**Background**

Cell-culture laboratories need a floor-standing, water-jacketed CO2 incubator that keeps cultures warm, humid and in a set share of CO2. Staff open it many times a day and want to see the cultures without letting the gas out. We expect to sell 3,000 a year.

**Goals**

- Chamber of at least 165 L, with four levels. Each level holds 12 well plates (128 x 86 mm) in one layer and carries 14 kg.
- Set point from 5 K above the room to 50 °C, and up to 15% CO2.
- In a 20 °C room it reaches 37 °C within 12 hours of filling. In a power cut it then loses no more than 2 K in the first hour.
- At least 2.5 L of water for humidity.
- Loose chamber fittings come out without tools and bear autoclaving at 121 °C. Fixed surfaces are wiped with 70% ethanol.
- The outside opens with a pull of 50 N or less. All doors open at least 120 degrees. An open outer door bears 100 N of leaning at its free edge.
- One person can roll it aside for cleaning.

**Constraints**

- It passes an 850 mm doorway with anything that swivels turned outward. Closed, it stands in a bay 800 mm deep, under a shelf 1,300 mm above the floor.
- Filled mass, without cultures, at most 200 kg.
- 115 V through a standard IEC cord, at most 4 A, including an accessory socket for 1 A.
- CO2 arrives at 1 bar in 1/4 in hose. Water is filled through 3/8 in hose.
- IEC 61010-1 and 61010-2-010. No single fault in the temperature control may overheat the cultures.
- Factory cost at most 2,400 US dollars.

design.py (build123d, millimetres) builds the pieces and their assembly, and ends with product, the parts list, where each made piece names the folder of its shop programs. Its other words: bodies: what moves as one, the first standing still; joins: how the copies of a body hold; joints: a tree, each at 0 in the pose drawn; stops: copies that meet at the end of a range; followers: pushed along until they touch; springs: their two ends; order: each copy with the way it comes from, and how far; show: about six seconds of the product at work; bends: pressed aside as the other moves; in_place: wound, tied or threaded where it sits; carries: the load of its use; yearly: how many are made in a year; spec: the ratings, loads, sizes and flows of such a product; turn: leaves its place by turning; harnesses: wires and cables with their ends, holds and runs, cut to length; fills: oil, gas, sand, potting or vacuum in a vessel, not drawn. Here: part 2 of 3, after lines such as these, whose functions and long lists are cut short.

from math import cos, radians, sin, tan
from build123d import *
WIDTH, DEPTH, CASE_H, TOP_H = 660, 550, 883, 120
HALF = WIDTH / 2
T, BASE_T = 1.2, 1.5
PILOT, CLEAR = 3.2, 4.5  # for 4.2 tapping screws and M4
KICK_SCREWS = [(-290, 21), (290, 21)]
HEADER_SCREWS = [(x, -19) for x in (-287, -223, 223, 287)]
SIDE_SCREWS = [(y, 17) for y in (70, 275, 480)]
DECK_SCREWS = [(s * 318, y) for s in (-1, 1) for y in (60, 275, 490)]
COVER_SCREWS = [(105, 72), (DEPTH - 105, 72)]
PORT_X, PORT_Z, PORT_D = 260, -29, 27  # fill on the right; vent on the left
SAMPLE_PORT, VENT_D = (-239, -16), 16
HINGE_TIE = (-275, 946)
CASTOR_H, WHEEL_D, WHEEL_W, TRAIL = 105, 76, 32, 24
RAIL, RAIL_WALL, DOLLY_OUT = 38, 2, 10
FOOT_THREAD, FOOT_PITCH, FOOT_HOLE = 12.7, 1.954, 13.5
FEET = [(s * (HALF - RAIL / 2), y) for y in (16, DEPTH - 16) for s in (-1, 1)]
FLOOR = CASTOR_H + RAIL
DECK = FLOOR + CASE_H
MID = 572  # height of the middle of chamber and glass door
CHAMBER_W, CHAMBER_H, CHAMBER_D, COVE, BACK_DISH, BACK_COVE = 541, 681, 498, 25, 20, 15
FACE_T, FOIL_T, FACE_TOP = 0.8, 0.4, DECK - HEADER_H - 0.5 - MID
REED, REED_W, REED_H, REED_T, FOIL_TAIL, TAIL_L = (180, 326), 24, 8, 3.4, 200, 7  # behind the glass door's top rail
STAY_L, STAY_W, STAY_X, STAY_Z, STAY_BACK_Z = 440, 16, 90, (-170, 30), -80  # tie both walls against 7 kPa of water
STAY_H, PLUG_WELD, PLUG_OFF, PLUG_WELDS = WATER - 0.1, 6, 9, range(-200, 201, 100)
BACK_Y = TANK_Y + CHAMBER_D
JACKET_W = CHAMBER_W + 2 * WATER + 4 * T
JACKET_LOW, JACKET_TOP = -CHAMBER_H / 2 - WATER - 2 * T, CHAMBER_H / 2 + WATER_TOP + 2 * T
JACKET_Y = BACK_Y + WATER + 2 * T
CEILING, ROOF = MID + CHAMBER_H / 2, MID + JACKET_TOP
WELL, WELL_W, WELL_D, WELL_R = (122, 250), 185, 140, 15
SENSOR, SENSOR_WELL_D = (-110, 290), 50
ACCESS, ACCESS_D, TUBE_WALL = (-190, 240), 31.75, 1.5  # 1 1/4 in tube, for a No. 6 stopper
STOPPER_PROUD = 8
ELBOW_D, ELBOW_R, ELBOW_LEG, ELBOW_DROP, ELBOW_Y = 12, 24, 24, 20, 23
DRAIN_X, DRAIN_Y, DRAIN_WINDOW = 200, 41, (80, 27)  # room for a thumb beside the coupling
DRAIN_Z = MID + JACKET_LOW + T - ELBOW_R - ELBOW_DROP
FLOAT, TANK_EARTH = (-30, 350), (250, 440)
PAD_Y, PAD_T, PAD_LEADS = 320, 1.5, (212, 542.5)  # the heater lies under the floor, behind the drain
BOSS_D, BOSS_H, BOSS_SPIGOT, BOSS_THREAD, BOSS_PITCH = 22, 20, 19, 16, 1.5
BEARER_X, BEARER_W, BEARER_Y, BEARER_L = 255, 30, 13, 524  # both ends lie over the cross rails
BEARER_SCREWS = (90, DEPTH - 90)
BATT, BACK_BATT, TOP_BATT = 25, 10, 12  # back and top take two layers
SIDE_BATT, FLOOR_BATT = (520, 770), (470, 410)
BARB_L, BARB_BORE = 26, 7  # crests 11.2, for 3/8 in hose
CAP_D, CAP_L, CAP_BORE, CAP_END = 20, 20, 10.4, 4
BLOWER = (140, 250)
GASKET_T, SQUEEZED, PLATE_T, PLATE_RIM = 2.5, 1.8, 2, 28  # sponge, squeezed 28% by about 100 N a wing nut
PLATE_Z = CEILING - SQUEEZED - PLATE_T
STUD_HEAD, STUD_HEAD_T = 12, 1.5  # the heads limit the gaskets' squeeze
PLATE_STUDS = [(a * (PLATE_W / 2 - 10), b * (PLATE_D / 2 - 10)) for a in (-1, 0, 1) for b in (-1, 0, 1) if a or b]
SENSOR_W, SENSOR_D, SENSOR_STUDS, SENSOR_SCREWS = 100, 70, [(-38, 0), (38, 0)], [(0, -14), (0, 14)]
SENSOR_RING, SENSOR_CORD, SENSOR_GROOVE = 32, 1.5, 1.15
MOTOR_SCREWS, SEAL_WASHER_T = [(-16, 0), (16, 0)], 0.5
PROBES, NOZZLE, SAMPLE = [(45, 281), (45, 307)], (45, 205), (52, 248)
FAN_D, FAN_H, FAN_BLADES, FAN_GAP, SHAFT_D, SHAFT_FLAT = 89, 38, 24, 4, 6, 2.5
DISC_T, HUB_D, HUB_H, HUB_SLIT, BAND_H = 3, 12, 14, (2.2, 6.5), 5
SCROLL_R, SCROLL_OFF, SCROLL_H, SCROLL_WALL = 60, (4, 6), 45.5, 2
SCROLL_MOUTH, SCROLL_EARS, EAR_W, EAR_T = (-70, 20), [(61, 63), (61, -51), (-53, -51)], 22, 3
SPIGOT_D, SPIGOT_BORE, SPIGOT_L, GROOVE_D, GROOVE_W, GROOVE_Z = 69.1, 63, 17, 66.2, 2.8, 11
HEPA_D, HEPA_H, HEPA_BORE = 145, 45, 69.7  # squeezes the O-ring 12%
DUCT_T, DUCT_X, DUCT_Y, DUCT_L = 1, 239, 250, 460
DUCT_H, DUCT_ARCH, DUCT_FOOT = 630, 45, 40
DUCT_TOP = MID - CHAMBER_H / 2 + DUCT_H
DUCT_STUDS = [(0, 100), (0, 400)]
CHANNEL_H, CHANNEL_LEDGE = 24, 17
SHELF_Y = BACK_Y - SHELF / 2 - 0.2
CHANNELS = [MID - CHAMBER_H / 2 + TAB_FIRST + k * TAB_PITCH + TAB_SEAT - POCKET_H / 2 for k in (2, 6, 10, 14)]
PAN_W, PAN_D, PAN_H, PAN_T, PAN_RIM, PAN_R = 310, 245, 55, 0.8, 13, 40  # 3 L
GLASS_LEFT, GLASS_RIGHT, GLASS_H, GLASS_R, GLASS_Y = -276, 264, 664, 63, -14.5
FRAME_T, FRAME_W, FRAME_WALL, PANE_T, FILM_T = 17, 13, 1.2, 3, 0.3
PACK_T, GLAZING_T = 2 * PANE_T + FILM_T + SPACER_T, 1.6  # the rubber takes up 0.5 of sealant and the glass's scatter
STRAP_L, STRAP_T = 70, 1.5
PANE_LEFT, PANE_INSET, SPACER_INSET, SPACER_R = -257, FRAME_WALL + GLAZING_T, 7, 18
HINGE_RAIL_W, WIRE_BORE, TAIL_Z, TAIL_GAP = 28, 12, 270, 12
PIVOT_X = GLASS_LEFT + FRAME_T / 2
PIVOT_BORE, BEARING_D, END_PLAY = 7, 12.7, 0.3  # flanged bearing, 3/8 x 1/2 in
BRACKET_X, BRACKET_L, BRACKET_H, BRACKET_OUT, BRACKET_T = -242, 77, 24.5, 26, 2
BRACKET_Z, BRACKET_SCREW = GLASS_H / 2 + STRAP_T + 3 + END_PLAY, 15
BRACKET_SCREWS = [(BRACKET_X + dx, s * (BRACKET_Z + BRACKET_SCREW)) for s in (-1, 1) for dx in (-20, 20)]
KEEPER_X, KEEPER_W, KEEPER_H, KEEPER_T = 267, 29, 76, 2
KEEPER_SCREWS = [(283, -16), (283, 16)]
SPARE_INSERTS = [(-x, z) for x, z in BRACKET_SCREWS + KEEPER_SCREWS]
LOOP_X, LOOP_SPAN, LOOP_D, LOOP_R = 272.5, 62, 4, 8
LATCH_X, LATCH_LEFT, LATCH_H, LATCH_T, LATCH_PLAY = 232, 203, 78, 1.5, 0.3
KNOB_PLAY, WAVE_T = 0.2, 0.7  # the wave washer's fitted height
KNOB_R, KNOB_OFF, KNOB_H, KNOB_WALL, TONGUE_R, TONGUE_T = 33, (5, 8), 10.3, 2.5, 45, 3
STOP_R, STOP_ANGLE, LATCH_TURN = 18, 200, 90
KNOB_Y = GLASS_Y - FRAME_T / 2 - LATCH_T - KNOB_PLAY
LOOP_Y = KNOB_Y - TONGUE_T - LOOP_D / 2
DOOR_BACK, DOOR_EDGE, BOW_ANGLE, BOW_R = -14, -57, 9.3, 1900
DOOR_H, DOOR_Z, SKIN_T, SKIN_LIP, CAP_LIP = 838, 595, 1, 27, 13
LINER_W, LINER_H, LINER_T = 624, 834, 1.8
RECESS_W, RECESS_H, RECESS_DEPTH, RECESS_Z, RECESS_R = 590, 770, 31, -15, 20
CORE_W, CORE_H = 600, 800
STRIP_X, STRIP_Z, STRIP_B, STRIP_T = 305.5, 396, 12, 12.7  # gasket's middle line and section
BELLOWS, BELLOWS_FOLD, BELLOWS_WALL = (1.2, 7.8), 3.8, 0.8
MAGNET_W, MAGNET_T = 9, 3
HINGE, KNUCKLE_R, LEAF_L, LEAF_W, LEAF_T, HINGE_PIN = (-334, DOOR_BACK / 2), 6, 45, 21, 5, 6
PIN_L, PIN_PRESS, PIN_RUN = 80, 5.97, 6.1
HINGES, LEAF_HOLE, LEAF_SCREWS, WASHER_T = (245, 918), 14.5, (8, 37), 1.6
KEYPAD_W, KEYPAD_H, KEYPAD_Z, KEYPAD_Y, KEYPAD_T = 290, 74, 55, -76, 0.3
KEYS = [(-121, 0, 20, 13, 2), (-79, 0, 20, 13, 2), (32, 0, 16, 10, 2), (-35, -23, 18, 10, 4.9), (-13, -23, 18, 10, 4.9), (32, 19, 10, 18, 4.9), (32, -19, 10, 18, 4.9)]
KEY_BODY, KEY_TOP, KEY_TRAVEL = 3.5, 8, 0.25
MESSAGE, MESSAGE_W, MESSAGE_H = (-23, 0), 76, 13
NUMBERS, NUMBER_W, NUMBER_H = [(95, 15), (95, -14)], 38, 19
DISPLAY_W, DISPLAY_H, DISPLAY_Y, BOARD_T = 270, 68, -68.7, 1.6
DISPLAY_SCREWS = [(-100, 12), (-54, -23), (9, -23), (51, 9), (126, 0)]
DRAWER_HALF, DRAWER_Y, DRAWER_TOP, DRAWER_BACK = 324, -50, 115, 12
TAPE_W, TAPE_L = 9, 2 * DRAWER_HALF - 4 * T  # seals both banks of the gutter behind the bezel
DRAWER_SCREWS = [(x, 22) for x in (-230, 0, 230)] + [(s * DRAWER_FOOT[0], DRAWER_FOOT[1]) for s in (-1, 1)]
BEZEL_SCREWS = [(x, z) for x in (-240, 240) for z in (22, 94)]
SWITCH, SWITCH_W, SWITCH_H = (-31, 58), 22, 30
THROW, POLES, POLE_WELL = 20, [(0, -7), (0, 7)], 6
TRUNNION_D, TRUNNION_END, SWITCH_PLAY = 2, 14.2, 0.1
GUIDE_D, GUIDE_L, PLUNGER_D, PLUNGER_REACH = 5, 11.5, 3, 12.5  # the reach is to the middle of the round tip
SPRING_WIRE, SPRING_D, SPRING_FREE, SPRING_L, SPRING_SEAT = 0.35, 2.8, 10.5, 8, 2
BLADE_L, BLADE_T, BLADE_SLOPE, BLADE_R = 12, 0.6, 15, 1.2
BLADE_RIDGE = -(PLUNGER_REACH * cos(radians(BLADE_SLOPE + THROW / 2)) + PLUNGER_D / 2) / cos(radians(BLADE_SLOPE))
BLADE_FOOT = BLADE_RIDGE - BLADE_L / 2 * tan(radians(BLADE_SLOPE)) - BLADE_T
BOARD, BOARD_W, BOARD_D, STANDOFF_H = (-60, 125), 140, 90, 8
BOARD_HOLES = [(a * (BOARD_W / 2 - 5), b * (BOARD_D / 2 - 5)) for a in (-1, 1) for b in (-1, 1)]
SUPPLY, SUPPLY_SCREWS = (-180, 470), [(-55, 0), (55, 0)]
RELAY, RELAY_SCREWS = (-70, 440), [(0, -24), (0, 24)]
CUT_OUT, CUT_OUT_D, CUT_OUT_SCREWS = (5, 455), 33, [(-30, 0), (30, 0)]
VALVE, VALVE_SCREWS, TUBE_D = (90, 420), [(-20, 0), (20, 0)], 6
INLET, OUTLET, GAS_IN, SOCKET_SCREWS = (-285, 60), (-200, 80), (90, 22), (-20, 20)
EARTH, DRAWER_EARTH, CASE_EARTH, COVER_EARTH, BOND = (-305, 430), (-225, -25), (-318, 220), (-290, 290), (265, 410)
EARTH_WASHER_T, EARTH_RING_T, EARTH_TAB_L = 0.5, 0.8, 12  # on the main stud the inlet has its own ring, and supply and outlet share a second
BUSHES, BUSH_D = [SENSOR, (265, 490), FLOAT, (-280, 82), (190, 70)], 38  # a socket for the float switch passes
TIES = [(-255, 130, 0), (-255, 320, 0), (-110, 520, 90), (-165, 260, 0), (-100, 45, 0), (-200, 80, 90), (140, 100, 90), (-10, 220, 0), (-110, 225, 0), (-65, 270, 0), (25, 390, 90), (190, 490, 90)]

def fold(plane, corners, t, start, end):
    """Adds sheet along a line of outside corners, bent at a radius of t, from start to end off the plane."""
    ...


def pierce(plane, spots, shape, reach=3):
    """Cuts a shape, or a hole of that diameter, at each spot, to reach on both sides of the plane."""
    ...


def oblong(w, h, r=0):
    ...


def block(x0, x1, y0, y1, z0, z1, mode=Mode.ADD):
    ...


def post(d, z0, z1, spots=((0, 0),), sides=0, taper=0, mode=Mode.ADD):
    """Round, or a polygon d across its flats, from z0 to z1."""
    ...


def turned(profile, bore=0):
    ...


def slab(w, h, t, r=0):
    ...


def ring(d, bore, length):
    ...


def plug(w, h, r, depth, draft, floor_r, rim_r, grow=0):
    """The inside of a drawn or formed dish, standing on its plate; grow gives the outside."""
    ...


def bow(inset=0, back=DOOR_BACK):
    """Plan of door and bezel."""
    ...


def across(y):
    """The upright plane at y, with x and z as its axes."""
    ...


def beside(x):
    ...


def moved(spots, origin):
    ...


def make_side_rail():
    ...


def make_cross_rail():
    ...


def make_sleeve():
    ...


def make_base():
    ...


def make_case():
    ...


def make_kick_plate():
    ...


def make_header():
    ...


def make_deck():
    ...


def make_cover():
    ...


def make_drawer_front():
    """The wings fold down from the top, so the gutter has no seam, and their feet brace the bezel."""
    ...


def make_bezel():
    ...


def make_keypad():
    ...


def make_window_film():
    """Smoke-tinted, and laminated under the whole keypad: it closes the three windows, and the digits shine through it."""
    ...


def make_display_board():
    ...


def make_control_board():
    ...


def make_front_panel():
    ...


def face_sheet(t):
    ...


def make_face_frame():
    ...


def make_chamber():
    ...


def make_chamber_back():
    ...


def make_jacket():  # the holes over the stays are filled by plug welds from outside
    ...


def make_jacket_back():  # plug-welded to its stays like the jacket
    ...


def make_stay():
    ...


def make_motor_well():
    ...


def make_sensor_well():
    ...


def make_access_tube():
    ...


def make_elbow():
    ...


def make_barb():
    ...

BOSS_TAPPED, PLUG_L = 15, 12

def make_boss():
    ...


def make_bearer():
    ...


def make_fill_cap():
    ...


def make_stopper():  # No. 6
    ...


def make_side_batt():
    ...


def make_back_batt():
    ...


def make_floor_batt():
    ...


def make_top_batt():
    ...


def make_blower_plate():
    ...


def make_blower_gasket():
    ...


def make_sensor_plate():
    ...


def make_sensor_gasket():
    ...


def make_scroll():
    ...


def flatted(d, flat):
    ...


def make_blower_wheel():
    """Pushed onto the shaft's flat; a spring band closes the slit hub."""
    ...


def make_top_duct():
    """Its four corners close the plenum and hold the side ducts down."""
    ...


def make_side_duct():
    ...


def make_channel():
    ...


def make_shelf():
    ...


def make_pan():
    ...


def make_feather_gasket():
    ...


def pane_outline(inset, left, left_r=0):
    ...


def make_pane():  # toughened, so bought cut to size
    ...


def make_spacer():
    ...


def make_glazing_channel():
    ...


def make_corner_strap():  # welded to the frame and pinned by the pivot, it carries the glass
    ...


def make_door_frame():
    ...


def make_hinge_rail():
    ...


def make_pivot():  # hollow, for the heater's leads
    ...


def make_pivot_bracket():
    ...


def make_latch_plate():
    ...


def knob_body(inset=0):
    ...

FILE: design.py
def make_knob():
    stop = (STOP_R * cos(radians(STOP_ANGLE)), STOP_R * sin(radians(STOP_ANGLE)))
    with BuildPart() as tongue:
        with BuildSketch(Plane.YZ):
            Polygon((-16, 0), (12, 0), (12, TONGUE_T), (-4, TONGUE_T), (-16, 0.9), align=None)
        extrude(amount=TONGUE_R)
        post(2 * TONGUE_R, 0, TONGUE_T, mode=Mode.INTERSECT)
    with BuildPart() as part:
        add([knob_body(), tongue.part])
        add(knob_body(KNOB_WALL), mode=Mode.SUBTRACT)
        post(12, WAVE_T - KNOB_PLAY, KNOB_H - 1, taper=-1)
        post(4, -LATCH_T - KNOB_PLAY, KNOB_H - 1, [stop], taper=-0.6)
        with BuildSketch(), Locations(stop):
            Rectangle(1.6, 14, rotation=STOP_ANGLE)
        extrude(amount=KNOB_H - 1, taper=-0.6)
        post(7.55, 0, KNOB_H, taper=0.6, mode=Mode.SUBTRACT)
    return part.part


def make_keeper_plate():
    with BuildPart() as part:
        extrude(oblong(KEEPER_W, KEEPER_H, 3).moved(Pos(KEEPER_W / 2, 0)), KEEPER_T)
        pierce(Plane.XY, moved(KEEPER_SCREWS, (-KEEPER_X, 0)), 5.5)
        pierce(Plane.XY, [(LOOP_X - KEEPER_X, s * LOOP_SPAN / 2) for s in (-1, 1)], LOOP_D + 0.1)
    return part.part


def make_keeper_loop():
    y, z = LOOP_SPAN / 2, -LOOP_Y
    with BuildPart() as part:
        with BuildLine(Plane.YZ):
            FilletPolyline((-y, 0), (-y, z), (y, z), (y, 0), radius=LOOP_R)
        with BuildSketch(), Locations((0, -y)):
            Circle(LOOP_D / 2)
        sweep()
    return part.part


# Outer door


def door_plan(inset=0):
    with BuildSketch() as plan:
        add(bow(inset, DOOR_BACK - inset))
        fillet([v for v in plan.vertices() if abs(v.X) > HALF - inset - 1], 3 - inset)
    return plan.sketch


def make_door_skin():
    leaves = [(HINGE[0] + LEAF_HOLE, z + WASHER_T + dz - DOOR_Z) for z in HINGES for dz in LEAF_SCREWS]
    with BuildPart() as part:
        extrude(door_plan() - door_plan(SKIN_T), DOOR_H / 2, both=True)
        pierce(across(DOOR_BACK), [(0, 0)], oblong(WIDTH - 2 * SKIN_LIP, DOOR_H))
        pierce(across(DOOR_BACK), leaves, 5.4)
    return part.part


def make_door_cap():
    x = HALF - SKIN_LIP - 0.5
    with BuildPart() as part:
        extrude(bow(SKIN_T + 0.05, DOOR_BACK - 2 * SKIN_T), SKIN_T, dir=(0, 0, -1))
        chamfer([e for e in part.edges().filter_by(Axis.Z) if abs(e.center().X) > HALF - 2], 2)
        fold(Plane.YZ, [(DOOR_BACK - 10, 0), (DOOR_BACK, 0), (DOOR_BACK, -CAP_LIP)], SKIN_T, -x, x)
    return part.part


def liner_plug(grow=0):
    return plug(RECESS_W, RECESS_H, RECESS_R, RECESS_DEPTH, 6, 5, 4, grow).moved(Pos(0, RECESS_Z))


def make_door_liner():
    with BuildPart() as part:
        add(liner_plug(LINER_T))
        add(liner_plug(), mode=Mode.SUBTRACT)
        extrude(oblong(LINER_W, LINER_H), 2 * RECESS_DEPTH, mode=Mode.INTERSECT)
    return part.part


def make_door_core():
    with BuildPart() as part:
        extrude(bow(SKIN_T), CORE_H, both=True)
        extrude(across(DOOR_BACK - RECESS_DEPTH) * oblong(CORE_W, CORE_H, 20), 50, taper=2, mode=Mode.INTERSECT)
    return part.part


def gasket_strip(half):
    b, (low, high) = STRIP_B / 2, BELLOWS
    crease = [(0, low), (BELLOWS_FOLD, (low + high) / 2), (0, high)]
    with BuildPart() as part:
        with BuildSketch(Plane.YZ):
            Rectangle(STRIP_B, STRIP_T, align=(Align.CENTER, Align.MIN))
            with Locations((0, STRIP_T - 1)):
                Rectangle(MAGNET_W + 0.4, MAGNET_T + 0.2, align=(Align.CENTER, Align.MAX), mode=Mode.SUBTRACT)
            for s in (-1, 1):
                Polygon(*[(s * (b - y), z) for y, z in crease[::-s]], align=None, mode=Mode.SUBTRACT)
            Polygon(*[(s * (b - BELLOWS_WALL - y), z) for s in (1, -1) for y, z in crease[::s]], align=None, mode=Mode.SUBTRACT)
        extrude(amount=half + STRIP_B, both=True)
        for s in (-1, 1):
            split(bisect_by=Plane((s * half, 0, 0), z_dir=(-s, 1, 0)))
    return part.part


def make_long_gasket():
    return gasket_strip(STRIP_Z)


def make_short_gasket():
    return gasket_strip(STRIP_X)


def hinge_leaf(bore):
    foot = -HINGE[1]
    with BuildPart() as part:
        with BuildSketch():
            Circle(KNUCKLE_R)
            Polygon((0, 0), (KNUCKLE_R, 0), (KNUCKLE_R, foot - LEAF_T), (LEAF_W, foot - LEAF_T), (LEAF_W, foot), (0, foot), align=None)
            Circle(bore / 2, mode=Mode.SUBTRACT)
        extrude(amount=-LEAF_L)
        pierce(across(foot), [(LEAF_HOLE, -z) for z in LEAF_SCREWS], CLEAR, LEAF_T)
    return part.part


def make_case_leaf():
    return hinge_leaf(PIN_PRESS)


def make_door_leaf():
    return hinge_leaf(PIN_RUN)


# Bought parts


def make_screw(d, length):
    r, h = d * 0.97, d * 0.78
    return turned([(d / 2, -length), (d / 2, 0), (r, 0), (r, h / 2), (0.6 * r, h)])


def make_nut(d, flats, h, sides=6):
    with BuildPart() as part:
        post(flats, 0, h, sides=sides)
        pierce(Plane.XY, [(0, 0)], d, h)
    return part.part


def make_wing_nut():
    with BuildPart() as part:
        post(8, 0, 5.2, taper=8)
        with BuildSketch(Plane.XZ):
            Polygon((-3, 2), (3, 2), (10, 9), (7, 10.4), (2.5, 5.2), (-2.5, 5.2), (-7, 10.4), (-10, 9), align=None)
        extrude(amount=0.8, both=True)
        pierce(Plane.XY, [(0, 0)], 4, 11)
    return part.part


def make_weld_screw(length):
    return turned([(STUD_HEAD / 2, 0), (STUD_HEAD / 2, STUD_HEAD_T), (2, STUD_HEAD_T), (2, length)])


def make_clinch_nut():
    return turned([(2.7, -0.9), (2.7, 0), (3.95, 0), (3.95, 2)], 4)


def make_insert():
    with BuildPart() as part:
        add(turned([(3.5, -14), (3.5, 0), (4.5, 0), (4.5, T)]))
        post(5, -12, T, mode=Mode.SUBTRACT)
    return part.part


def make_pivot_bearing():
    r = BEARING_D / 2 - 0.03
    return turned([(8, -1.5), (8, 0), (r, 0), (r, BRACKET_T), (r + 0.45, BRACKET_T), (r - 0.2, BRACKET_T + 1.5)], 9.55)


def make_tube_plug():
    with BuildPart() as part:
        add(slab(RAIL, RAIL, 3, 3))
        extrude(oblong(RAIL - 2 * RAIL_WALL, RAIL - 2 * RAIL_WALL, 1) - oblong(RAIL - 8, RAIL - 8), -12)
    return part.part


def make_castor_stem():
    return turned([(22, -8), (24, -6), (24, -2), (19, 0), (FOOT_THREAD / 2, 0), (FOOT_THREAD / 2, 50)])


def make_castor_fork(brake=False):
    x, axle = WHEEL_W / 2 + 1, WHEEL_D / 2 - CASTOR_H
    with BuildPart() as part:
        post(50, -18, -8.1)
        for side in (-x - 2.5, x):
            with BuildSketch(beside(side)) as cheek:
                Polygon((-20, -17), (TRAIL - 8, axle - 12), (TRAIL + 12, axle - 12), (TRAIL + 12, axle + 30), (19, -17), align=None)
                fillet(cheek.vertices().group_by(Axis.Y)[0], 8)
            extrude(amount=2.5)
        with Locations((0, TRAIL, axle)):
            Cylinder(4, 2 * x + 12, rotation=(0, 90, 0))
        if brake:
            lever = Plane((x + 2.5, TRAIL, axle), x_dir=(0, cos(radians(30)), -sin(radians(30))), z_dir=(1, 0, 0))
            extrude(lever * oblong(84, 12, 5), 2)
            with BuildSketch(lever), Locations((-33, 5), (33, 5)):
                Rectangle(16, 2)
            extrude(amount=17)
    return part.part


def make_castor_wheel():
    with BuildPart() as part:
        add(turned([(WHEEL_D / 2, -WHEEL_W / 2), (WHEEL_D / 2, WHEEL_W / 2)], 8.1))
        fillet(part.edges().filter_by(GeomType.CIRCLE).group_by(SortBy.RADIUS)[-1], 5)
        with Locations((0, 0, -WHEEL_W / 2), (0, 0, WHEEL_W / 2 - 4)):
            add(ring(WHEEL_D - 20, 20, 4), mode=Mode.SUBTRACT)
    return part.part


def make_drain_coupling():
    with BuildPart() as part:
        add(turned([(10, -10), (10, 24), (11, 24), (11, 36)]))
        block(-14, -9, -4, 4, 26, 34)  # thumb catch
        post(ELBOW_D, -10, 0, mode=Mode.SUBTRACT)
        post(8, 20, 36, mode=Mode.SUBTRACT)
    return part.part


def make_float_switch():
    with BuildPart() as part:
        post(12, -52, 0)
        post(BOSS_THREAD, -PLUG_L, 0)
        post(22, 0, 8, sides=6)
        post(14, 8, 16)
    return part.part


def make_jacket_heater():
    x, y = PAD_LEADS[0], PAD_LEADS[1] - PAD_Y
    with BuildPart() as part:
        add(slab(*FLOOR_BATT, PAD_T))
        block(x - 24, x, FLOOR_BATT[1] / 2, y + 3.5, PAD_T - 8, PAD_T)
    return part.part


def make_face_heater():
    with BuildPart() as part:
        add(face_sheet(FOIL_T))
        block(REED[0] - 4, REED[0] + 4, REED[1], FACE_TOP, 0, FOIL_T, Mode.SUBTRACT)
        block(FOIL_TAIL - 4, FOIL_TAIL + 4, FACE_TOP - 1, FACE_TOP, -TAIL_L, 0)
    return part.part


def make_door_switch():
    """Flat reed, with a printed tail that runs up behind the face frame."""
    top = FACE_TOP - REED[1]
    with BuildPart() as part:
        add(slab(REED_W, REED_H, REED_T, 1))
        block(-3, 3, 0, top, 0, FOIL_T)
        block(-3, 3, top - 1, top, -TAIL_L, 0)
    return part.part


def make_motor():
    with BuildPart() as part:
        post(50, 0, 45)
        post(3, 0, 8, MOTOR_SCREWS, mode=Mode.SUBTRACT)
        post(SHAFT_D + 0.05, 0, 30, mode=Mode.SUBTRACT)
    return part.part


def make_motor_shaft():
    shoulder = -PLATE_T - FAN_GAP
    with BuildPart() as part:
        post(SHAFT_D, shoulder, 30)
        extrude(flatted(SHAFT_D, SHAFT_FLAT).moved(Pos(0, 0, shoulder)), -HUB_H)
    return part.part


def make_shaft_seal():
    """V-ring, its lip drawn 0.3 into the plate."""
    return turned([(5, 0), (5, 2.1), (3.6, 2.4), (5.2, FAN_GAP), (4.8, FAN_GAP + 0.3), (3.1, 2.8), (3.1, 2.4)], SHAFT_D - 0.3)


def make_probe():
    return turned([(2, -34), (2, -9), (4, -9), (4, 0), (6.5, 0), (6.5, 5), (3, 5), (3, 12)])


def push_in(profile):
    """A fitting that ends in a push-in socket for 6 mm tube."""
    z = profile[-1][1]
    with BuildPart() as part:
        add(turned([*profile, (5.5, z), (5.5, z + 14)], 4))
        post(TUBE_D, z + 2, z + 14, mode=Mode.SUBTRACT)
    return part.part


def make_bulkhead(crests=2, neck=6, shank=9):  # crests 7.5, for 1/4 in hose
    barb = [(r, z - 4 * k - neck - shank) for k in range(crests, 0, -1) for r, z in ((3.1, 0), (3.75, 4))]
    return push_in([*barb, (3.1, -neck - shank), (3.1, -shank), (4, -shank), (4, 0), (7, 0), (7, 5)])


def make_co2_sensor():
    with BuildPart() as part:
        post(38, 0, 30)
        post(18, -24, 0)
        post(3, 0, 8, SENSOR_SCREWS, mode=Mode.SUBTRACT)
        add(ring(SENSOR_RING + 4, SENSOR_RING, SENSOR_GROOVE), mode=Mode.SUBTRACT)
    return part.part


def make_hepa():
    pleats = [((HEPA_D / 2 - 2 - k % 2 * 5) * cos(radians(3 * k)), (HEPA_D / 2 - 2 - k % 2 * 5) * sin(radians(3 * k))) for k in range(120)]
    with BuildPart() as part:
        with BuildSketch():
            Polygon(*pleats, align=None)
        extrude(amount=-HEPA_H)
        post(HEPA_D, -8, 0)
        post(HEPA_D, -HEPA_H, 8 - HEPA_H)
        post(HEPA_BORE, 4 - HEPA_H, 0, mode=Mode.SUBTRACT)
    return part.part


def make_vent_filter():
    return turned([(2.7, -12), (2.7, 0), (3, 0), (3, 3), (12, 3), (12, 8), (3, 8), (3, 14)], 2.5)


def make_gas_filter():
    return push_in([(4, -7.5), (4, 0), (6, 0), (6, 6), (16, 6), (16, 14)])


def make_valve():
    with BuildPart() as part:
        block(-26, 26, -10, 10, 0, 2)
        block(-12, 12, -14, 14, 0, 32)
        post(22, 32, 60)
        with Locations(Pos(0, -14, GAS_IN[1] - T) * Rot(90, 0, 0)):
            add(ring(11, TUBE_D, 14))
        pierce(across(14), [(0, GAS_IN[1] - T)], 8, 8)
        pierce(Plane.XY, VALVE_SCREWS, CLEAR)
    return part.part


def make_supply():
    with BuildPart() as part:
        add(slab(97, 129, 30))
        block(-49, 49, -65, -52, 14, 30, Mode.SUBTRACT)
        block(-61, 61, -10, 10, 0, 2)
        pierce(Plane.XY, SUPPLY_SCREWS, CLEAR)
    return part.part


def make_relay():
    with BuildPart() as part:
        add(slab(45, 58, 23, 2))
        pierce(Plane.XY.offset(23), RELAY_SCREWS, oblong(12, 12), 20)
        pierce(Plane.XY, RELAY_SCREWS, CLEAR)
    return part.part


def make_cut_out():
    with BuildPart() as part:
        add(slab(50, CUT_OUT_D, 47, 2))
        block(-35, 35, -8, 8, 0, 3)
        pierce(Plane.XY, CUT_OUT_SCREWS, CLEAR)
    return part.part


def make_socket(inlet):
    """C14 inlet (pins 4 x 2, 14 apart, earth 4 off) or NEMA 5-15 outlet, on one flange."""
    with BuildPart() as part:
        add(slab(50, 32, 3, 5))
        extrude(oblong(27.6, 27.6, 1), -30)
        pierce(Plane.XY, [(x, 0) for x in SOCKET_SCREWS], 3.2)
        if inlet:
            pierce(Plane.XY, [(0, 0)], oblong(24.5, 16.5, 3), 14)
            for x, y, tip in ((-7, -2, -2), (7, -2, -2), (0, 2, 1)):
                block(x - 1, x + 1, y - 2, y + 2, -14, tip)
        else:
            pierce(Plane.XY, [(-6.35, 4), (6.35, 4)], oblong(2, 8), 14)
            pierce(Plane.XY, [(0, -8)], 5, 14)
    return part.part


def make_switch():
    with BuildPart() as part:
        add(slab(SWITCH_W + 3, SWITCH_H + 3, 2))
        extrude(oblong(SWITCH_W - 0.2, SWITCH_H - 0.2), -24)
        chamfer(part.edges().group_by(Axis.Z)[0], 0.8)  # leads into the cut-out
        with BuildSketch(Plane.YZ):
            y = SWITCH_H / 2
            Polygon((-y - 0.5, -T), (1 - y, -8), (y - 1, -8), (y + 0.5, -T), align=None)
        extrude(amount=4, both=True)
        pierce(Plane.XY, [(0, 0)], oblong(SWITCH_W - 3, SWITCH_H - 4), 6)
        pierce(Plane.XY, POLES, oblong(BLADE_L, POLE_WELL), -BLADE_FOOT)
        pierce(Plane.XZ, [(0, 0)], TRUNNION_D + SWITCH_PLAY, TRUNNION_END + SWITCH_PLAY)
    return part.part


def make_rocker():
    guides = Plane.XY.rotated((0, THROW / 2, 0)).offset(-GUIDE_L)
    with BuildPart() as part:
        with BuildSketch(Plane.XZ):
            Polygon((-6, -4.2), (6, -6), (7.5, 3.2), (0, 4), (-7.5, 6), align=None)
        extrude(amount=SWITCH_H / 2 - 2.1, both=True)
        with BuildSketch(guides), Locations(*POLES):
            Circle(GUIDE_D / 2)
        extrude(amount=GUIDE_L)
        Cylinder(TRUNNION_D / 2, 2 * TRUNNION_END, rotation=(90, 0, 0))
        pierce(guides, POLES, PLUNGER_D + SWITCH_PLAY, GUIDE_L + SPRING_SEAT)
    return part.part


def make_rocker_plunger():
    with BuildPart() as part:
        post(PLUNGER_D, -PLUNGER_REACH, SPRING_SEAT - SPRING_L)
        with Locations((0, 0, -PLUNGER_REACH)):
            Sphere(PLUNGER_D / 2)
    return part.part


def make_rocker_spring():
    return ring(SPRING_D, SPRING_D - 2 * SPRING_WIRE, SPRING_L)


def make_contact_blade():
    x = BLADE_L / 2
    with BuildPart() as part:
        with BuildSketch(Plane.XZ) as section:
            Polygon((-x, BLADE_FOOT), (0, BLADE_RIDGE - BLADE_T), (x, BLADE_FOOT), (x, BLADE_FOOT + BLADE_T), (0, BLADE_RIDGE), (-x, BLADE_FOOT + BLADE_T), align=None)
            fillet(section.vertices().sort_by(Axis.Y)[-1], BLADE_R)
        extrude(amount=POLE_WELL / 2, both=True)
    return part.part


def make_key_switch():
    with BuildPart() as part:
        add(slab(6, 6, KEY_BODY))
        post(3.6, 1.5, KEY_BODY, mode=Mode.SUBTRACT)
    return part.part


def make_earth_tab():
    with BuildPart() as part:
        block(-7, 7, -0.4, 16, -0.8, 0)
        block(-3.15, 3.15, -0.4, 0.4, -EARTH_TAB_L, 0)
    return part.part


def make_bushing():
    return turned([(BUSH_D / 2 - 1, -5), (BUSH_D / 2 + 0.5, -T), (BUSH_D / 2 - 0.05, -T), (BUSH_D / 2 - 0.05, 0), (BUSH_D / 2 + 2, 0), (BUSH_D / 2 + 2, 2)], BUSH_D - 3)


def make_tie_mount():
    with BuildPart() as part:
        add(slab(19, 19, 2, 2))
        block(-4, 4, -5, 5, 2, 5)
        block(-4, 4, -2.5, 2.5, 2, 3.6, Mode.SUBTRACT)
    return part.part


def make_glass_heater():
    """Clear film over the whole inner pane; its flat tail passes through the glazing channel into the hinge rail."""
    with BuildPart() as part:
        extrude(pane_outline(PANE_INSET, PANE_LEFT), FILM_T)
        block(PIVOT_X, PANE_LEFT, TAIL_Z - 5, TAIL_Z + 5, 0, FILM_T)
        block(PIVOT_X - 2.5, PIVOT_X + 2.5, TAIL_Z - 5, TAIL_Z + 5, 0, 5)
    return part.part


# Places
FRONT, REAR, DOWN, OVER = Rot(90, 0, 0), Rot(-90, 0, 0), Rot(180, 0, 0), Rot(0, 180, 0)
GLASS_Z, LINER_Y, TRAY = MID - END_PLAY, DOOR_BACK + LINER_T, DECK + T
CASTOR_TURNS = (90, 180, 180, 180)


def front(x, y, z):
    return Pos(x, y, z) * FRONT


def rear(x, y, z):
    return Pos(x, y, z) * REAR


def sideways(s, x, y, z):
    """Upright, facing left (-1) or right (1)."""
    return Plane((x, y, z), x_dir=(0, s, 0), z_dir=(s, 0, 0)).location


MAINS = sideways(-1, -DRAWER_HALF, SWITCH[0], DECK + SWITCH[1])
GUIDES = [MAINS * Pos(*pole) * Rot(0, THROW / 2, 0) for pole in POLES]
SPRINGS = [guide * Pos(0, 0, SPRING_SEAT - SPRING_L) for guide in GUIDES]

if __name__ == "__main__":
    tapping, small, m3, m4, m5 = make_screw(4.2, 9.5), make_screw(2.2, 6.5), make_screw(3, 6), make_screw(4, 8), make_screw(5, 10)
    bezel_screw, socket_screw, blank, long_m3, long_m4 = make_screw(3.5, 13), make_screw(2.9, 9.5), make_screw(5, 8), make_screw(3, 8), make_screw(4, 10)
    side_rail, cross_rail, tube_plug, foot_nut = make_side_rail(), make_cross_rail(), make_tube_plug(), make_nut(FOOT_THREAD, 19, 10, 4)

    stem, fork, braked, wheel = make_castor_stem(), make_castor_fork(), make_castor_fork(True), make_castor_wheel()
    insert, elbow, barb, bearer, side_batt = make_insert(), make_elbow(), make_barb(), make_bearer(), make_side_batt()
    stud, long_stud, wing_nut, clinch, thin_nut = make_weld_screw(12), make_weld_screw(60), make_wing_nut(), make_clinch_nut(), make_nut(8, 13, 4)
    probe, bulkhead, side_duct, channel, shelf = make_probe(), make_bulkhead(), make_side_duct(), make_channel(), make_shelf()
    pane, pivot, bracket, bearing = make_pane(), make_pivot(), make_pivot_bracket(), make_pivot_bearing()
    cap, long_gasket, short_gasket = make_door_cap(), make_long_gasket(), make_short_gasket()
    case_leaf, door_leaf, pin, washer = make_case_leaf(), make_door_leaf(), ring(HINGE_PIN, 0, PIN_L), ring(12, 6.4, WASHER_T)
    long_magnet, short_magnet = (slab(2 * half - STRIP_B, MAGNET_W, MAGNET_T) for half in (STRIP_Z, STRIP_X))
    number, standoff, bushing, tie_mount = slab(NUMBER_W, NUMBER_H, 7), ring(4.2, 3, STANDOFF_H), make_bushing(), make_tie_mount()
    stay, sleeve, strap, gas_filter, clinch_stud = make_stay(), make_sleeve(), make_corner_strap(), make_gas_filter(), ring(4, 0, 12)
    key_switch, plunger = make_key_switch(), turned([(1.75, 1.5 + KEY_TRAVEL), (1.75, KEY_TOP)])

    castors = [Pos(x, y, CASTOR_H) * Rot(0, 0, turn) for (x, y), turn in zip(FEET, CASTOR_TURNS)]
    axle = Pos(0, TRAIL, WHEEL_D / 2 - CASTOR_H) * Rot(0, 90, 0)
    plate_studs = moved(PLATE_STUDS, WELL) + moved(SENSOR_STUDS, SENSOR)
    glass, latch = front(0, GLASS_Y, GLASS_Z), front(LATCH_X, KNOB_Y, GLASS_Z)
    ends = (OVER, Rot(0, 0, 0))
    strips = [rear(0, LINER_Y, DOOR_Z + RECESS_Z) * Rot(0, 0, 90 * k) * Pos(0, STRIP_X if k % 2 else STRIP_Z) for k in range(4)]
    magnet = Pos(0, 0, STRIP_T - 1 - MAGNET_T)
    leaf_x = HINGE[0] + LEAF_HOLE
    case_leaves = [z - dz for z in HINGES for dz in LEAF_SCREWS]
    door_leaves = [z + WASHER_T + dz for z in HINGES for dz in LEAF_SCREWS]
    display = front(0, DISPLAY_Y, DECK + KEYPAD_Z)
    earths = [Pos(*EARTH, TRAY), Pos(*DRAWER_EARTH, TRAY + T), Pos(*CASE_EARTH, TRAY), Pos(*BOND, TRAY), Pos(*TANK_EARTH, ROOF + STUD_HEAD_T)]

    assembly = Compound(children=[
        Pos(0, 0, FLOOR) * make_base(),  # Base-1
        *[Pos(x, y, FLOOR + BASE_T) * Rot(0, 0, 45) * foot_nut for x, y in FEET],  # Foot nut
        Pos(0, 0, FLOOR) * make_case(),  # Case-1
        *[sideways(s, s * HALF, y, FLOOR + z) * tapping for s in (-1, 1) for y, z in SIDE_SCREWS],  # Case screw
        Pos(0, 0, FLOOR) * make_kick_plate(),  # Kick plate-1
        *[front(x, 0, FLOOR + z) * tapping for x, z in KICK_SCREWS],  # Kick screw
        Pos(0, 0, DECK) * make_header(),  # Header-1
        *[front(x, 0, DECK + z) * tapping for x, z in HEADER_SCREWS],  # Header screw
        front(REED[0], T, MID + REED[1]) * make_door_switch(),  # Door switch-1
        Pos(0, 0, DECK) * make_deck(),  # Deck-1
        *[Pos(x, y, TRAY) * tapping for x, y in DECK_SCREWS],  # Deck screw
        Pos(0, 0, DECK) * make_cover(),  # Cover-1
        *[sideways(s, s * HALF, y, DECK + z) * tapping for s in (-1, 1) for y, z in COVER_SCREWS],  # Cover screw
        *[Pos(x, 0, FLOOR - RAIL / 2) * side_rail for x, _ in FEET[:2]],  # Side rail
        *[Pos(0, y, FLOOR - RAIL / 2) * cross_rail for y in (RAIL / 2 - DOLLY_OUT, DEPTH - RAIL / 2 + DOLLY_OUT)],  # Cross rail
        *[Pos(x, y, CASTOR_H + RAIL_WALL) * sleeve for x, y in FEET],  # Sleeve
        *[face(x, y, FLOOR - RAIL / 2) * tube_plug for face, y in ((front, -DOLLY_OUT), (rear, DEPTH + DOLLY_OUT)) for x, _ in FEET[:2]],  # Tube plug
        *[place * stem for place in castors[::3]],  # Castor stem
        *[place * fork for place in castors[::3]],  # Castor fork
        *[place * axle * wheel for place in castors[::3]],  # Castor wheel
        *[place * stem for place in castors[1:3]],  # Braked stem
        *[place * braked for place in castors[1:3]],  # Braked fork
        *[place * axle * wheel for place in castors[1:3]],  # Braked wheel
        Pos(0, 0, MID) * make_front_panel(),  # Front panel-1
        *[front(x, T, MID + z) * insert for x, z in BRACKET_SCREWS + KEEPER_SCREWS + SPARE_INSERTS],  # Insert
        *[front(x, 0, MID + z) * blank for x, z in SPARE_INSERTS],  # Blanking screw
        front(0, T, MID) * make_face_heater(),  # Face heater-1
        front(0, FACE_T, MID) * make_face_frame(),  # Face frame-1
        Pos(0, 0, MID) * make_chamber(),  # Chamber-1
        rear(0, BACK_Y - BACK_DISH, MID) * make_chamber_back(),  # Chamber back-1
        *[Pos(s * STAY_X, DUCT_Y, MID - CHAMBER_H / 2 - T - STAY_H) * stay for s in (-1, 1)],  # Stay
        *[Pos(s * (CHAMBER_W / 2 + T), DUCT_Y, MID + z) * Rot(0, s * 90, 0) * stay for s in (-1, 1) for z in STAY_Z],  # Stay
        *[rear(s * STAY_X, BACK_Y + T, MID + STAY_BACK_Z) * stay for s in (-1, 1)],  # Stay
        Pos(0, 0, MID) * make_jacket(),  # Jacket-1
        front(0, JACKET_Y, MID) * make_jacket_back(),  # Jacket back-1
        Pos(*WELL, CEILING + T) * make_motor_well(),  # Motor well-1
        Pos(*SENSOR, CEILING + T) * make_sensor_well(),  # Sensor well-1
        rear(ACCESS[0], BACK_Y, MID + ACCESS[1]) * make_access_tube(),  # Access tube-1
        *[Pos(s * PORT_X, ELBOW_Y, DECK + PORT_Z) * elbow for s in (1, -1)],  # Elbow
        Pos(DRAIN_X, DRAIN_Y, DRAIN_Z) * OVER * elbow,  # Elbow-3
        *[rear(s * PORT_X, ELBOW_Y - BARB_L, DECK + PORT_Z) * barb for s in (1, -1)],  # Barb
        front(PORT_X, ELBOW_Y - BARB_L + CAP_L - CAP_END, DECK + PORT_Z) * make_fill_cap(),  # Fill cap-1
        front(DRAIN_X, DRAIN_Y, DRAIN_Z) * make_drain_coupling(),  # Drain coupling-1
        Pos(*FLOAT, ROOF) * make_boss(),  # Boss-1
        Pos(*TANK_EARTH, ROOF) * stud,  # Tank stud-1
        Pos(0, PAD_Y, MID + JACKET_LOW - PAD_T) * make_jacket_heater(),  # Jacket heater-1
        Pos(*FLOAT, ROOF + BOSS_H) * make_float_switch(),  # Float switch-1
        *[Pos(s * BEARER_X, y, FLOOR + BASE_T) * Rot(0, 0, turn) * bearer for s, y, turn in ((-1, 0, 0), (1, DEPTH, 180))],  # Bearer
        *[Pos(s * BEARER_X, y, FLOOR) * DOWN * tapping for s in (-1, 1) for y in BEARER_SCREWS],  # Bearer screw
        *[sideways(s, s * JACKET_W / 2, JACKET_Y / 2 + 4, MID) * side_batt for s in (-1, 1)],  # Side batt
        *[front(0, JACKET_Y + k * BACK_BATT, MID) * make_back_batt() for k in (1, 2)],  # Back batt
        *[Pos(0, 0, ROOF + k * TOP_BATT) * make_top_batt() for k in (0, 1)],  # Top batt
        Pos(0, PAD_Y, MID + JACKET_LOW - PAD_T - BATT) * make_floor_batt(),  # Floor batt-1
        rear(ACCESS[0], BACK_Y - STOPPER_PROUD, MID + ACCESS[1]) * make_stopper(),  # Stopper-1
        front(ACCESS[0], BACK_Y - STOPPER_PROUD, MID + ACCESS[1]) * make_vent_filter(),  # Vent filter-1
        *[Pos(*spot, CEILING) * DOWN * stud for spot in plate_studs],  # Plate stud
        *[Pos(*spot, CEILING) * DOWN * long_stud for spot in DUCT_STUDS],  # Duct stud
        *[Pos(*spot, PLATE_Z) * DOWN * wing_nut for spot in plate_studs],  # Plate nut
        *[Pos(*spot, DUCT_TOP) * DOWN * wing_nut for spot in DUCT_STUDS],  # Duct nut
        Pos(*WELL, PLATE_Z) * make_blower_plate(),  # Blower plate-1
        Pos(*WELL, PLATE_Z + PLATE_T) * make_blower_gasket(),  # Blower gasket-1
        Pos(*BLOWER, PLATE_Z + PLATE_T) * make_motor(),  # Motor-1
        Pos(*BLOWER, PLATE_Z + PLATE_T) * make_motor_shaft(),  # Motor shaft-1
        *[Pos(*spot, PLATE_Z) * DOWN * ring(7, 3.2, SEAL_WASHER_T) for spot in moved(MOTOR_SCREWS, BLOWER)],  # Seal washer
        *[Pos(*spot, PLATE_Z - SEAL_WASHER_T) * DOWN * long_m3 for spot in moved(MOTOR_SCREWS, BLOWER)],  # Motor screw
        Pos(*BLOWER, PLATE_Z - FAN_GAP) * DOWN * make_blower_wheel(),  # Blower wheel-1
        Pos(*BLOWER, PLATE_Z - FAN_GAP) * make_shaft_seal(),  # Shaft seal-1
        Pos(*BLOWER, PLATE_Z - FAN_GAP - HUB_H + 1) * ring(HUB_D + 1.2, HUB_D - 0.18, BAND_H),  # Wheel clip-1
        Pos(*BLOWER, PLATE_Z) * make_scroll(),  # Scroll-1
        *[Pos(*spot, PLATE_Z + PLATE_T) * DOWN * clinch_stud for spot in moved(SCROLL_EARS, BLOWER)],  # Scroll stud
        *[Pos(*spot, PLATE_Z - EAR_T) * DOWN * wing_nut for spot in moved(SCROLL_EARS, BLOWER)],  # Scroll nut
        Pos(*BLOWER, PLATE_Z - SCROLL_H - GROOVE_Z) * Torus(34, 1),  # O-ring-1
        Pos(*BLOWER, DUCT_TOP) * make_hepa(),  # HEPA filter-1
        *[Pos(*spot, PLATE_Z + PLATE_T) * probe for spot in PROBES],  # Probe
        Pos(*NOZZLE, PLATE_Z + PLATE_T) * bulkhead,  # Gas barb-1
        front(GAS_IN[0], DEPTH - T, DECK + GAS_IN[1]) * bulkhead,  # Gas barb-2
        rear(SAMPLE_PORT[0], 2 * T, DECK + SAMPLE_PORT[1]) * make_bulkhead(1, 3, 6),  # Sample barb-1
        Pos(*SAMPLE, PLATE_Z + PLATE_T) * gas_filter,  # Sample filter-1
        *[Pos(*spot, PLATE_Z) * DOWN * thin_nut for spot in (*PROBES, NOZZLE, SAMPLE)],  # Lock nut
        rear(GAS_IN[0], DEPTH, DECK + GAS_IN[1]) * thin_nut,  # Lock nut-5
        front(SAMPLE_PORT[0], T, DECK + SAMPLE_PORT[1]) * thin_nut,  # Lock nut-6
        Pos(*SENSOR, PLATE_Z) * make_sensor_plate(),  # Sensor plate-1
        Pos(*SENSOR, PLATE_Z + PLATE_T) * make_sensor_gasket(),  # Sensor gasket-1
        Pos(*SENSOR, PLATE_Z + PLATE_T) * make_co2_sensor(),  # CO2 sensor-1
        Pos(*SENSOR, PLATE_Z + PLATE_T + SENSOR_GROOVE / 2) * Torus((SENSOR_RING + SENSOR_CORD) / 2, SENSOR_CORD / 2),  # Sensor O-ring-1
        *[Pos(*spot, PLATE_Z) * DOWN * long_m3 for spot in moved(SENSOR_SCREWS, SENSOR)],  # Sensor screw
        Pos(0, DUCT_Y, DUCT_TOP) * make_top_duct(),  # Top duct-1
        *[sideways(-s, s * (DUCT_X + DUCT_T), DUCT_Y, DUCT_TOP - DUCT_H) * side_duct for s in (-1, 1)],  # Side duct
        *[sideways(-s, s * DUCT_X, DUCT_Y, z) * Rot(0, 0, turn) * channel for s, turn in ((-1, 0), (1, 180)) for z in CHANNELS],  # Channel
        *[Pos(0, SHELF_Y, z - CHANNEL_H / 2 + DUCT_T) * shelf for z in CHANNELS],  # Shelf
        Pos(0, DUCT_Y, MID - CHAMBER_H / 2 + PAN_H + PAN_T) * DOWN * make_pan(),  # Pan-1
        front(0, 0, MID) * make_feather_gasket(),  # Feather gasket-1
        *[glass * Pos(0, 0, z) * pane for z in (-PACK_T / 2, PACK_T / 2 - PANE_T)],  # Pane
        glass * Pos(0, 0, FILM_T / 2) * make_spacer(),  # Spacer-1
        glass * Pos(0, 0, PANE_T - PACK_T / 2) * make_glass_heater(),  # Glass heater-1
        glass * make_glazing_channel(),  # Glazing channel-1
        glass * make_door_frame(),  # Door frame-1
        glass * Pos(*REED, -FRAME_T / 2) * DOWN * slab(10, 4, 1.5),  # Switch magnet-1
        *[Pos(PIVOT_X, GLASS_Y, GLASS_Z) * way * Pos(0, 0, GLASS_H / 2) * strap for way in (DOWN, Rot(0, 0, 0))],  # Corner strap
        Pos(PIVOT_X, GLASS_Y, GLASS_Z) * make_hinge_rail(),  # Hinge rail-1
        *[Pos(PIVOT_X, GLASS_Y, GLASS_Z) * way * Pos(0, 0, GLASS_H / 2 + STRAP_T) * pivot for way in ends],  # Pivot
        *[Pos(PIVOT_X, GLASS_Y, MID) * way * Pos(0, 0, BRACKET_Z) * bearing for way in ends],  # Pivot bearing
        *[Pos(BRACKET_X, 0, MID) * way * Pos(0, 0, BRACKET_Z) * bracket for way in ends],  # Pivot bracket
        *[front(x, -BRACKET_T, MID + z) * m5 for x, z in BRACKET_SCREWS],  # Bracket screw
        latch * Pos(0, 0, -KNOB_PLAY) * make_latch_plate(),  # Latch plate-1
        latch * Pos(0, 0, -KNOB_PLAY - LATCH_T) * ring(7.1, 4, 12),  # Latch post-1
        latch * Pos(0, 0, -KNOB_PLAY) * ring(16, 8.4, WAVE_T),  # Wave washer-1
        latch * make_knob(),  # Knob-1
        latch * Pos(0, 0, KNOB_H) * ring(9, 4.3, 0.8),  # Knob washer-1
        latch * Pos(0, 0, KNOB_H + 0.8) * m4,  # Knob screw-1
        front(KEEPER_X, 0, MID) * make_keeper_plate(),  # Keeper plate-1
        front(LOOP_X, 0, MID) * make_keeper_loop(),  # Keeper loop-1
        *[front(x, -KEEPER_T, MID + z) * m5 for x, z in KEEPER_SCREWS],  # Keeper screw
        Pos(0, 0, DOOR_Z) * make_door_skin(),  # Door skin-1
        *[Pos(0, 0, DOOR_Z) * way * Pos(0, 0, DOOR_H / 2) * cap for way in ends],  # Door cap
        Pos(0, 0, DOOR_Z) * make_door_core(),  # Door core-1
        front(0, LINER_Y, DOOR_Z) * make_door_liner(),  # Door liner-1
        *[place * short_gasket for place in strips[::2]],  # Short gasket
        *[place * long_gasket for place in strips[1::2]],  # Long gasket
        *[place * magnet * short_magnet for place in strips[::2]],  # Short magnet
        *[place * magnet * long_magnet for place in strips[1::2]],  # Long magnet
        *[Pos(*HINGE, z) * case_leaf for z in HINGES],  # Case leaf
        *[Pos(*HINGE, z + WASHER_T) * DOWN * door_leaf for z in HINGES],  # Door leaf
        *[Pos(*HINGE, z + LEAF_L + 1 - PIN_L) * pin for z in HINGES],  # Hinge pin
        *[Pos(*HINGE, z) * washer for z in HINGES],  # Hinge washer
        *[front(leaf_x, -LEAF_T, z) * long_m4 for z in case_leaves],  # Hinge screw
        *[rear(leaf_x, DOOR_BACK + LEAF_T, z) * long_m4 for z in door_leaves],  # Hinge screw
        *[rear(leaf_x, T, z) * clinch for z in case_leaves],  # Hinge nut
        *[front(leaf_x, DOOR_BACK - SKIN_T, z) * clinch for z in door_leaves],  # Hinge nut
        Pos(0, 0, DECK) * make_drawer_front(),  # Drawer front-1
        *[Pos(x, y, TRAY + T) * tapping for x, y in DRAWER_SCREWS],  # Drawer screw
        Pos(0, DRAWER_BACK - TAPE_W / 2 - 1, DECK + DRAWER_TOP) * slab(TAPE_L, TAPE_W, 4.8),  # Cover seal-1
        Pos(0, DOOR_BACK - TAPE_W / 2 - 1, DECK + DRAWER_TOP) * slab(TAPE_L, TAPE_W, 3),  # Bezel seal-1
        Pos(0, 0, DECK) * make_bezel(),  # Bezel-1
        *[rear(x, DRAWER_Y + T, DECK + z) * bezel_screw for x, z in BEZEL_SCREWS],  # Bezel screw
        front(0, KEYPAD_Y, DECK + KEYPAD_Z) * make_window_film(),  # Window film-1
        front(0, KEYPAD_Y - KEYPAD_T, DECK + KEYPAD_Z) * make_keypad(),  # Keypad-1
        display * Pos(0, 0, -BOARD_T) * make_display_board(),  # Display board-1
        display * Pos(*MESSAGE) * slab(MESSAGE_W, MESSAGE_H, 7),  # Message display-1
        *[display * Pos(*spot) * number for spot in NUMBERS],  # Number display
        *[display * Pos(*key[:2]) * key_switch for key in KEYS],  # Key switch
        *[display * Pos(*key[:2]) * plunger for key in KEYS],  # Key plunger
        *[display * Pos(*spot, -BOARD_T) * DOWN * small for spot in DISPLAY_SCREWS],  # Display screw
        MAINS * make_switch(),  # Mains switch-1
        MAINS * make_rocker(),  # Rocker-1
        *[place * make_rocker_plunger() for place in GUIDES],  # Rocker plunger
        *[place * make_rocker_spring() for place in SPRINGS],  # Rocker spring
        *[MAINS * Pos(*pole) * make_contact_blade() for pole in POLES],  # Contact blade
        *[Pos(*spot, DECK) * standoff for spot in moved(BOARD_HOLES, BOARD)],  # Standoff
        Pos(*BOARD, DECK + STANDOFF_H) * make_control_board(),  # Control board-1
        *[Pos(*spot, DECK + STANDOFF_H + BOARD_T) * m3 for spot in moved(BOARD_HOLES, BOARD)],  # Board screw
        Pos(*SUPPLY, TRAY) * make_supply(),  # Power supply-1
        *[Pos(*spot, TRAY + 2) * tapping for spot in moved(SUPPLY_SCREWS, SUPPLY)],  # Supply screw
        Pos(*CUT_OUT, TRAY) * make_cut_out(),  # Cut-out relay-1
        Pos(*RELAY, TRAY) * make_relay(),  # Heater relay-1
        *[Pos(*spot, TRAY + 3) * tapping for spot in moved(RELAY_SCREWS, RELAY) + moved(CUT_OUT_SCREWS, CUT_OUT)],  # Relay screw
        Pos(*VALVE, TRAY) * make_valve(),  # Gas valve-1
        *[Pos(*spot, TRAY + 2) * tapping for spot in moved(VALVE_SCREWS, VALVE)],  # Valve screw
        rear(VALVE[0], VALVE[1] + 14, DECK + GAS_IN[1]) * gas_filter,  # Gas filter-1
        rear(INLET[0], DEPTH, DECK + INLET[1]) * make_socket(True),  # Mains inlet-1
        rear(OUTLET[0], DEPTH, DECK + OUTLET[1]) * make_socket(False),  # Outlet-1
        *[rear(x + dx, DEPTH + 3, DECK + z) * socket_screw for x, z in (INLET, OUTLET) for dx in SOCKET_SCREWS],  # Socket screw
        *[place * Pos(0, 0, -sheets * T) * clinch_stud for place, sheets in zip(earths, (1, 1, 2, 1))],  # Earth stud
        *[place * ring(8, 4.3, EARTH_WASHER_T) for place in earths],  # Earth washer
        *[place * Pos(0, 0, EARTH_WASHER_T + rings * EARTH_RING_T) * make_nut(4, 7, 3.2) for place, rings in zip(earths, (2, 1, 1, 1, 1))],  # Earth nut
        Pos(*COVER_EARTH, DECK + TOP_H - T) * make_earth_tab(),  # Earth tab-1
        *[Pos(*spot, TRAY) * bushing for spot in BUSHES],  # Bushing
        *[Pos(x, y, TRAY) * Rot(0, 0, turn + 90) * tie_mount for x, y, turn in TIES],  # Tie mount
        front(HINGE_TIE[0], 0, HINGE_TIE[1]) * tie_mount,  # Tie mount-13
    ])

UP, BELOW, AHEAD, BEHIND, LEFT, RIGHT = (0, 0, 1), (0, 0, -1), (0, -1, 0), (0, 1, 0), (-1, 0, 0), (1, 0, 0)
OUT = (0, -650, 0)


def copies(name, last=1, first=1):
    return [f"{name}-{k}" for k in range(first, last + 1)]


def put(names, way=UP, travel=60):
    return {"put": [names] if isinstance(names, str) else names, "from": way, "travel": travel}


def lead(names, *path):
    return {"put": [names] if isinstance(names, str) else names, "path": path}


def group(name, first, *steps):
    return {"group": name, "steps": [{"put": [first] if isinstance(first, str) else first}, *steps]}


def joined(names, to, how):
    return [[name, to, how] for name in ([names] if isinstance(names, str) else names)]


def made(material, finish, *names, **more):
    return {name: {"folder": name.lower().replace(" ", "_"), "material": material, "finish": finish, **more} for name in names}


def standard(size, *names, **more):
    return {name: {"bought": size, **more} for name in names}


def unit(name, sold_as, finish, material, grams, *threads):
    return {name: {"bought": sold_as, "finish": finish, "material": material, "grams": grams, "threads": threads}}


def thread(male, d, pitch, start, end, spot=(0, 0)):
    return {"male": male, "d": d, "pitch": pitch, "from": [*spot, start], "to": [*spot, end]}


def hinge(name, on, moves, at, axis, **more):
    return {"name": name, "type": "hinge", "on": on, "moves": moves, "at": at, "axis": axis, **more}


def slide(name, moves, at, axis, travel, **more):
    return {"name": name, "type": "slide", "on": "cabinet", "moves": moves, "at": at, "axis": axis, "range": [0, travel], **more}


def act(name, joint, to, grip, at, by, curve, source="worked"):
    return {"act": name, "joint": joint, "from": 0, "to": to, "grip": grip, "at": at, "hold": "Base-1", "by": by, "curve": curve, "source": source}


def socket(reference, board="Control board-1"):
    return {"board": board, "ref": reference}


def end(on, by, at, out=UP, row=RIGHT, pitch=2, **more):
    return {"on": on, "by": by, "at": at, "out": out, "row": row, "pitch": pitch, **more}


def ties(*numbers):
    return {f"t{k}": {"tie": f"Tie mount-{k}", "at": (*TIES[k - 1][:2], TRAY + 9), "along": RIGHT if TIES[k - 1][2] else BEHIND} for k in numbers}


def breakout(x, y, height, along=BEHIND):
    return {"at": (x, y, TRAY + height), "along": along}


def hose(name, a, b, *via):  # drawn to the mouths of the push-in sockets
    return {"name": name, "after": "@deck", "ends": {"a": a, "b": b}, "runs": [["a", *via, "b"]], "cables": [{"kind": "PU hose 6 mm, 4 mm bore, 10 bar", "d": TUBE_D, "from": "a", "to": "b"}]}


SS, WHITE = "stainless steel 304", "#e9e8e3 paint"
CASTOR, BRAKED = "swivel castor 76 x 32 mm, 1/2-13 stem, 136 kg", "swivel castor 76 x 32 mm with side brake, 1/2-13 stem, 136 kg"
MOTOR = "brushless blower motor 24 V 6 W 3000 rpm, 6 mm flatted shaft"
ROCKER = f"two-pole rocker circuit breaker switch 250 V 6 A, 6 N, with springs {SPRING_WIRE} x {SPRING_D}, 12 active coils, free length {SPRING_FREE}, 0.84 N/mm"
KEY = "tactile switch 6 x 6 x 8, 2.5 N, 12 V 50 mA"
STEM = thread(True, FOOT_THREAD, FOOT_PITCH, 25, 50)
PLUG = thread(True, BOSS_THREAD, BOSS_PITCH, 0, -PLUG_L)
WELD_SCREW = "weld screw M4x12, head 12 x 1.5", "stainless steel", SS, 2, thread(True, 4, 0.7, 2, 12)
GAS_FILTER = "disc filter 32 mm, 0.3 um, M8 with O-ring to 6 mm push-in", "white plastic", "PP", 7, thread(True, 8, 1.25, 0, -7.5)
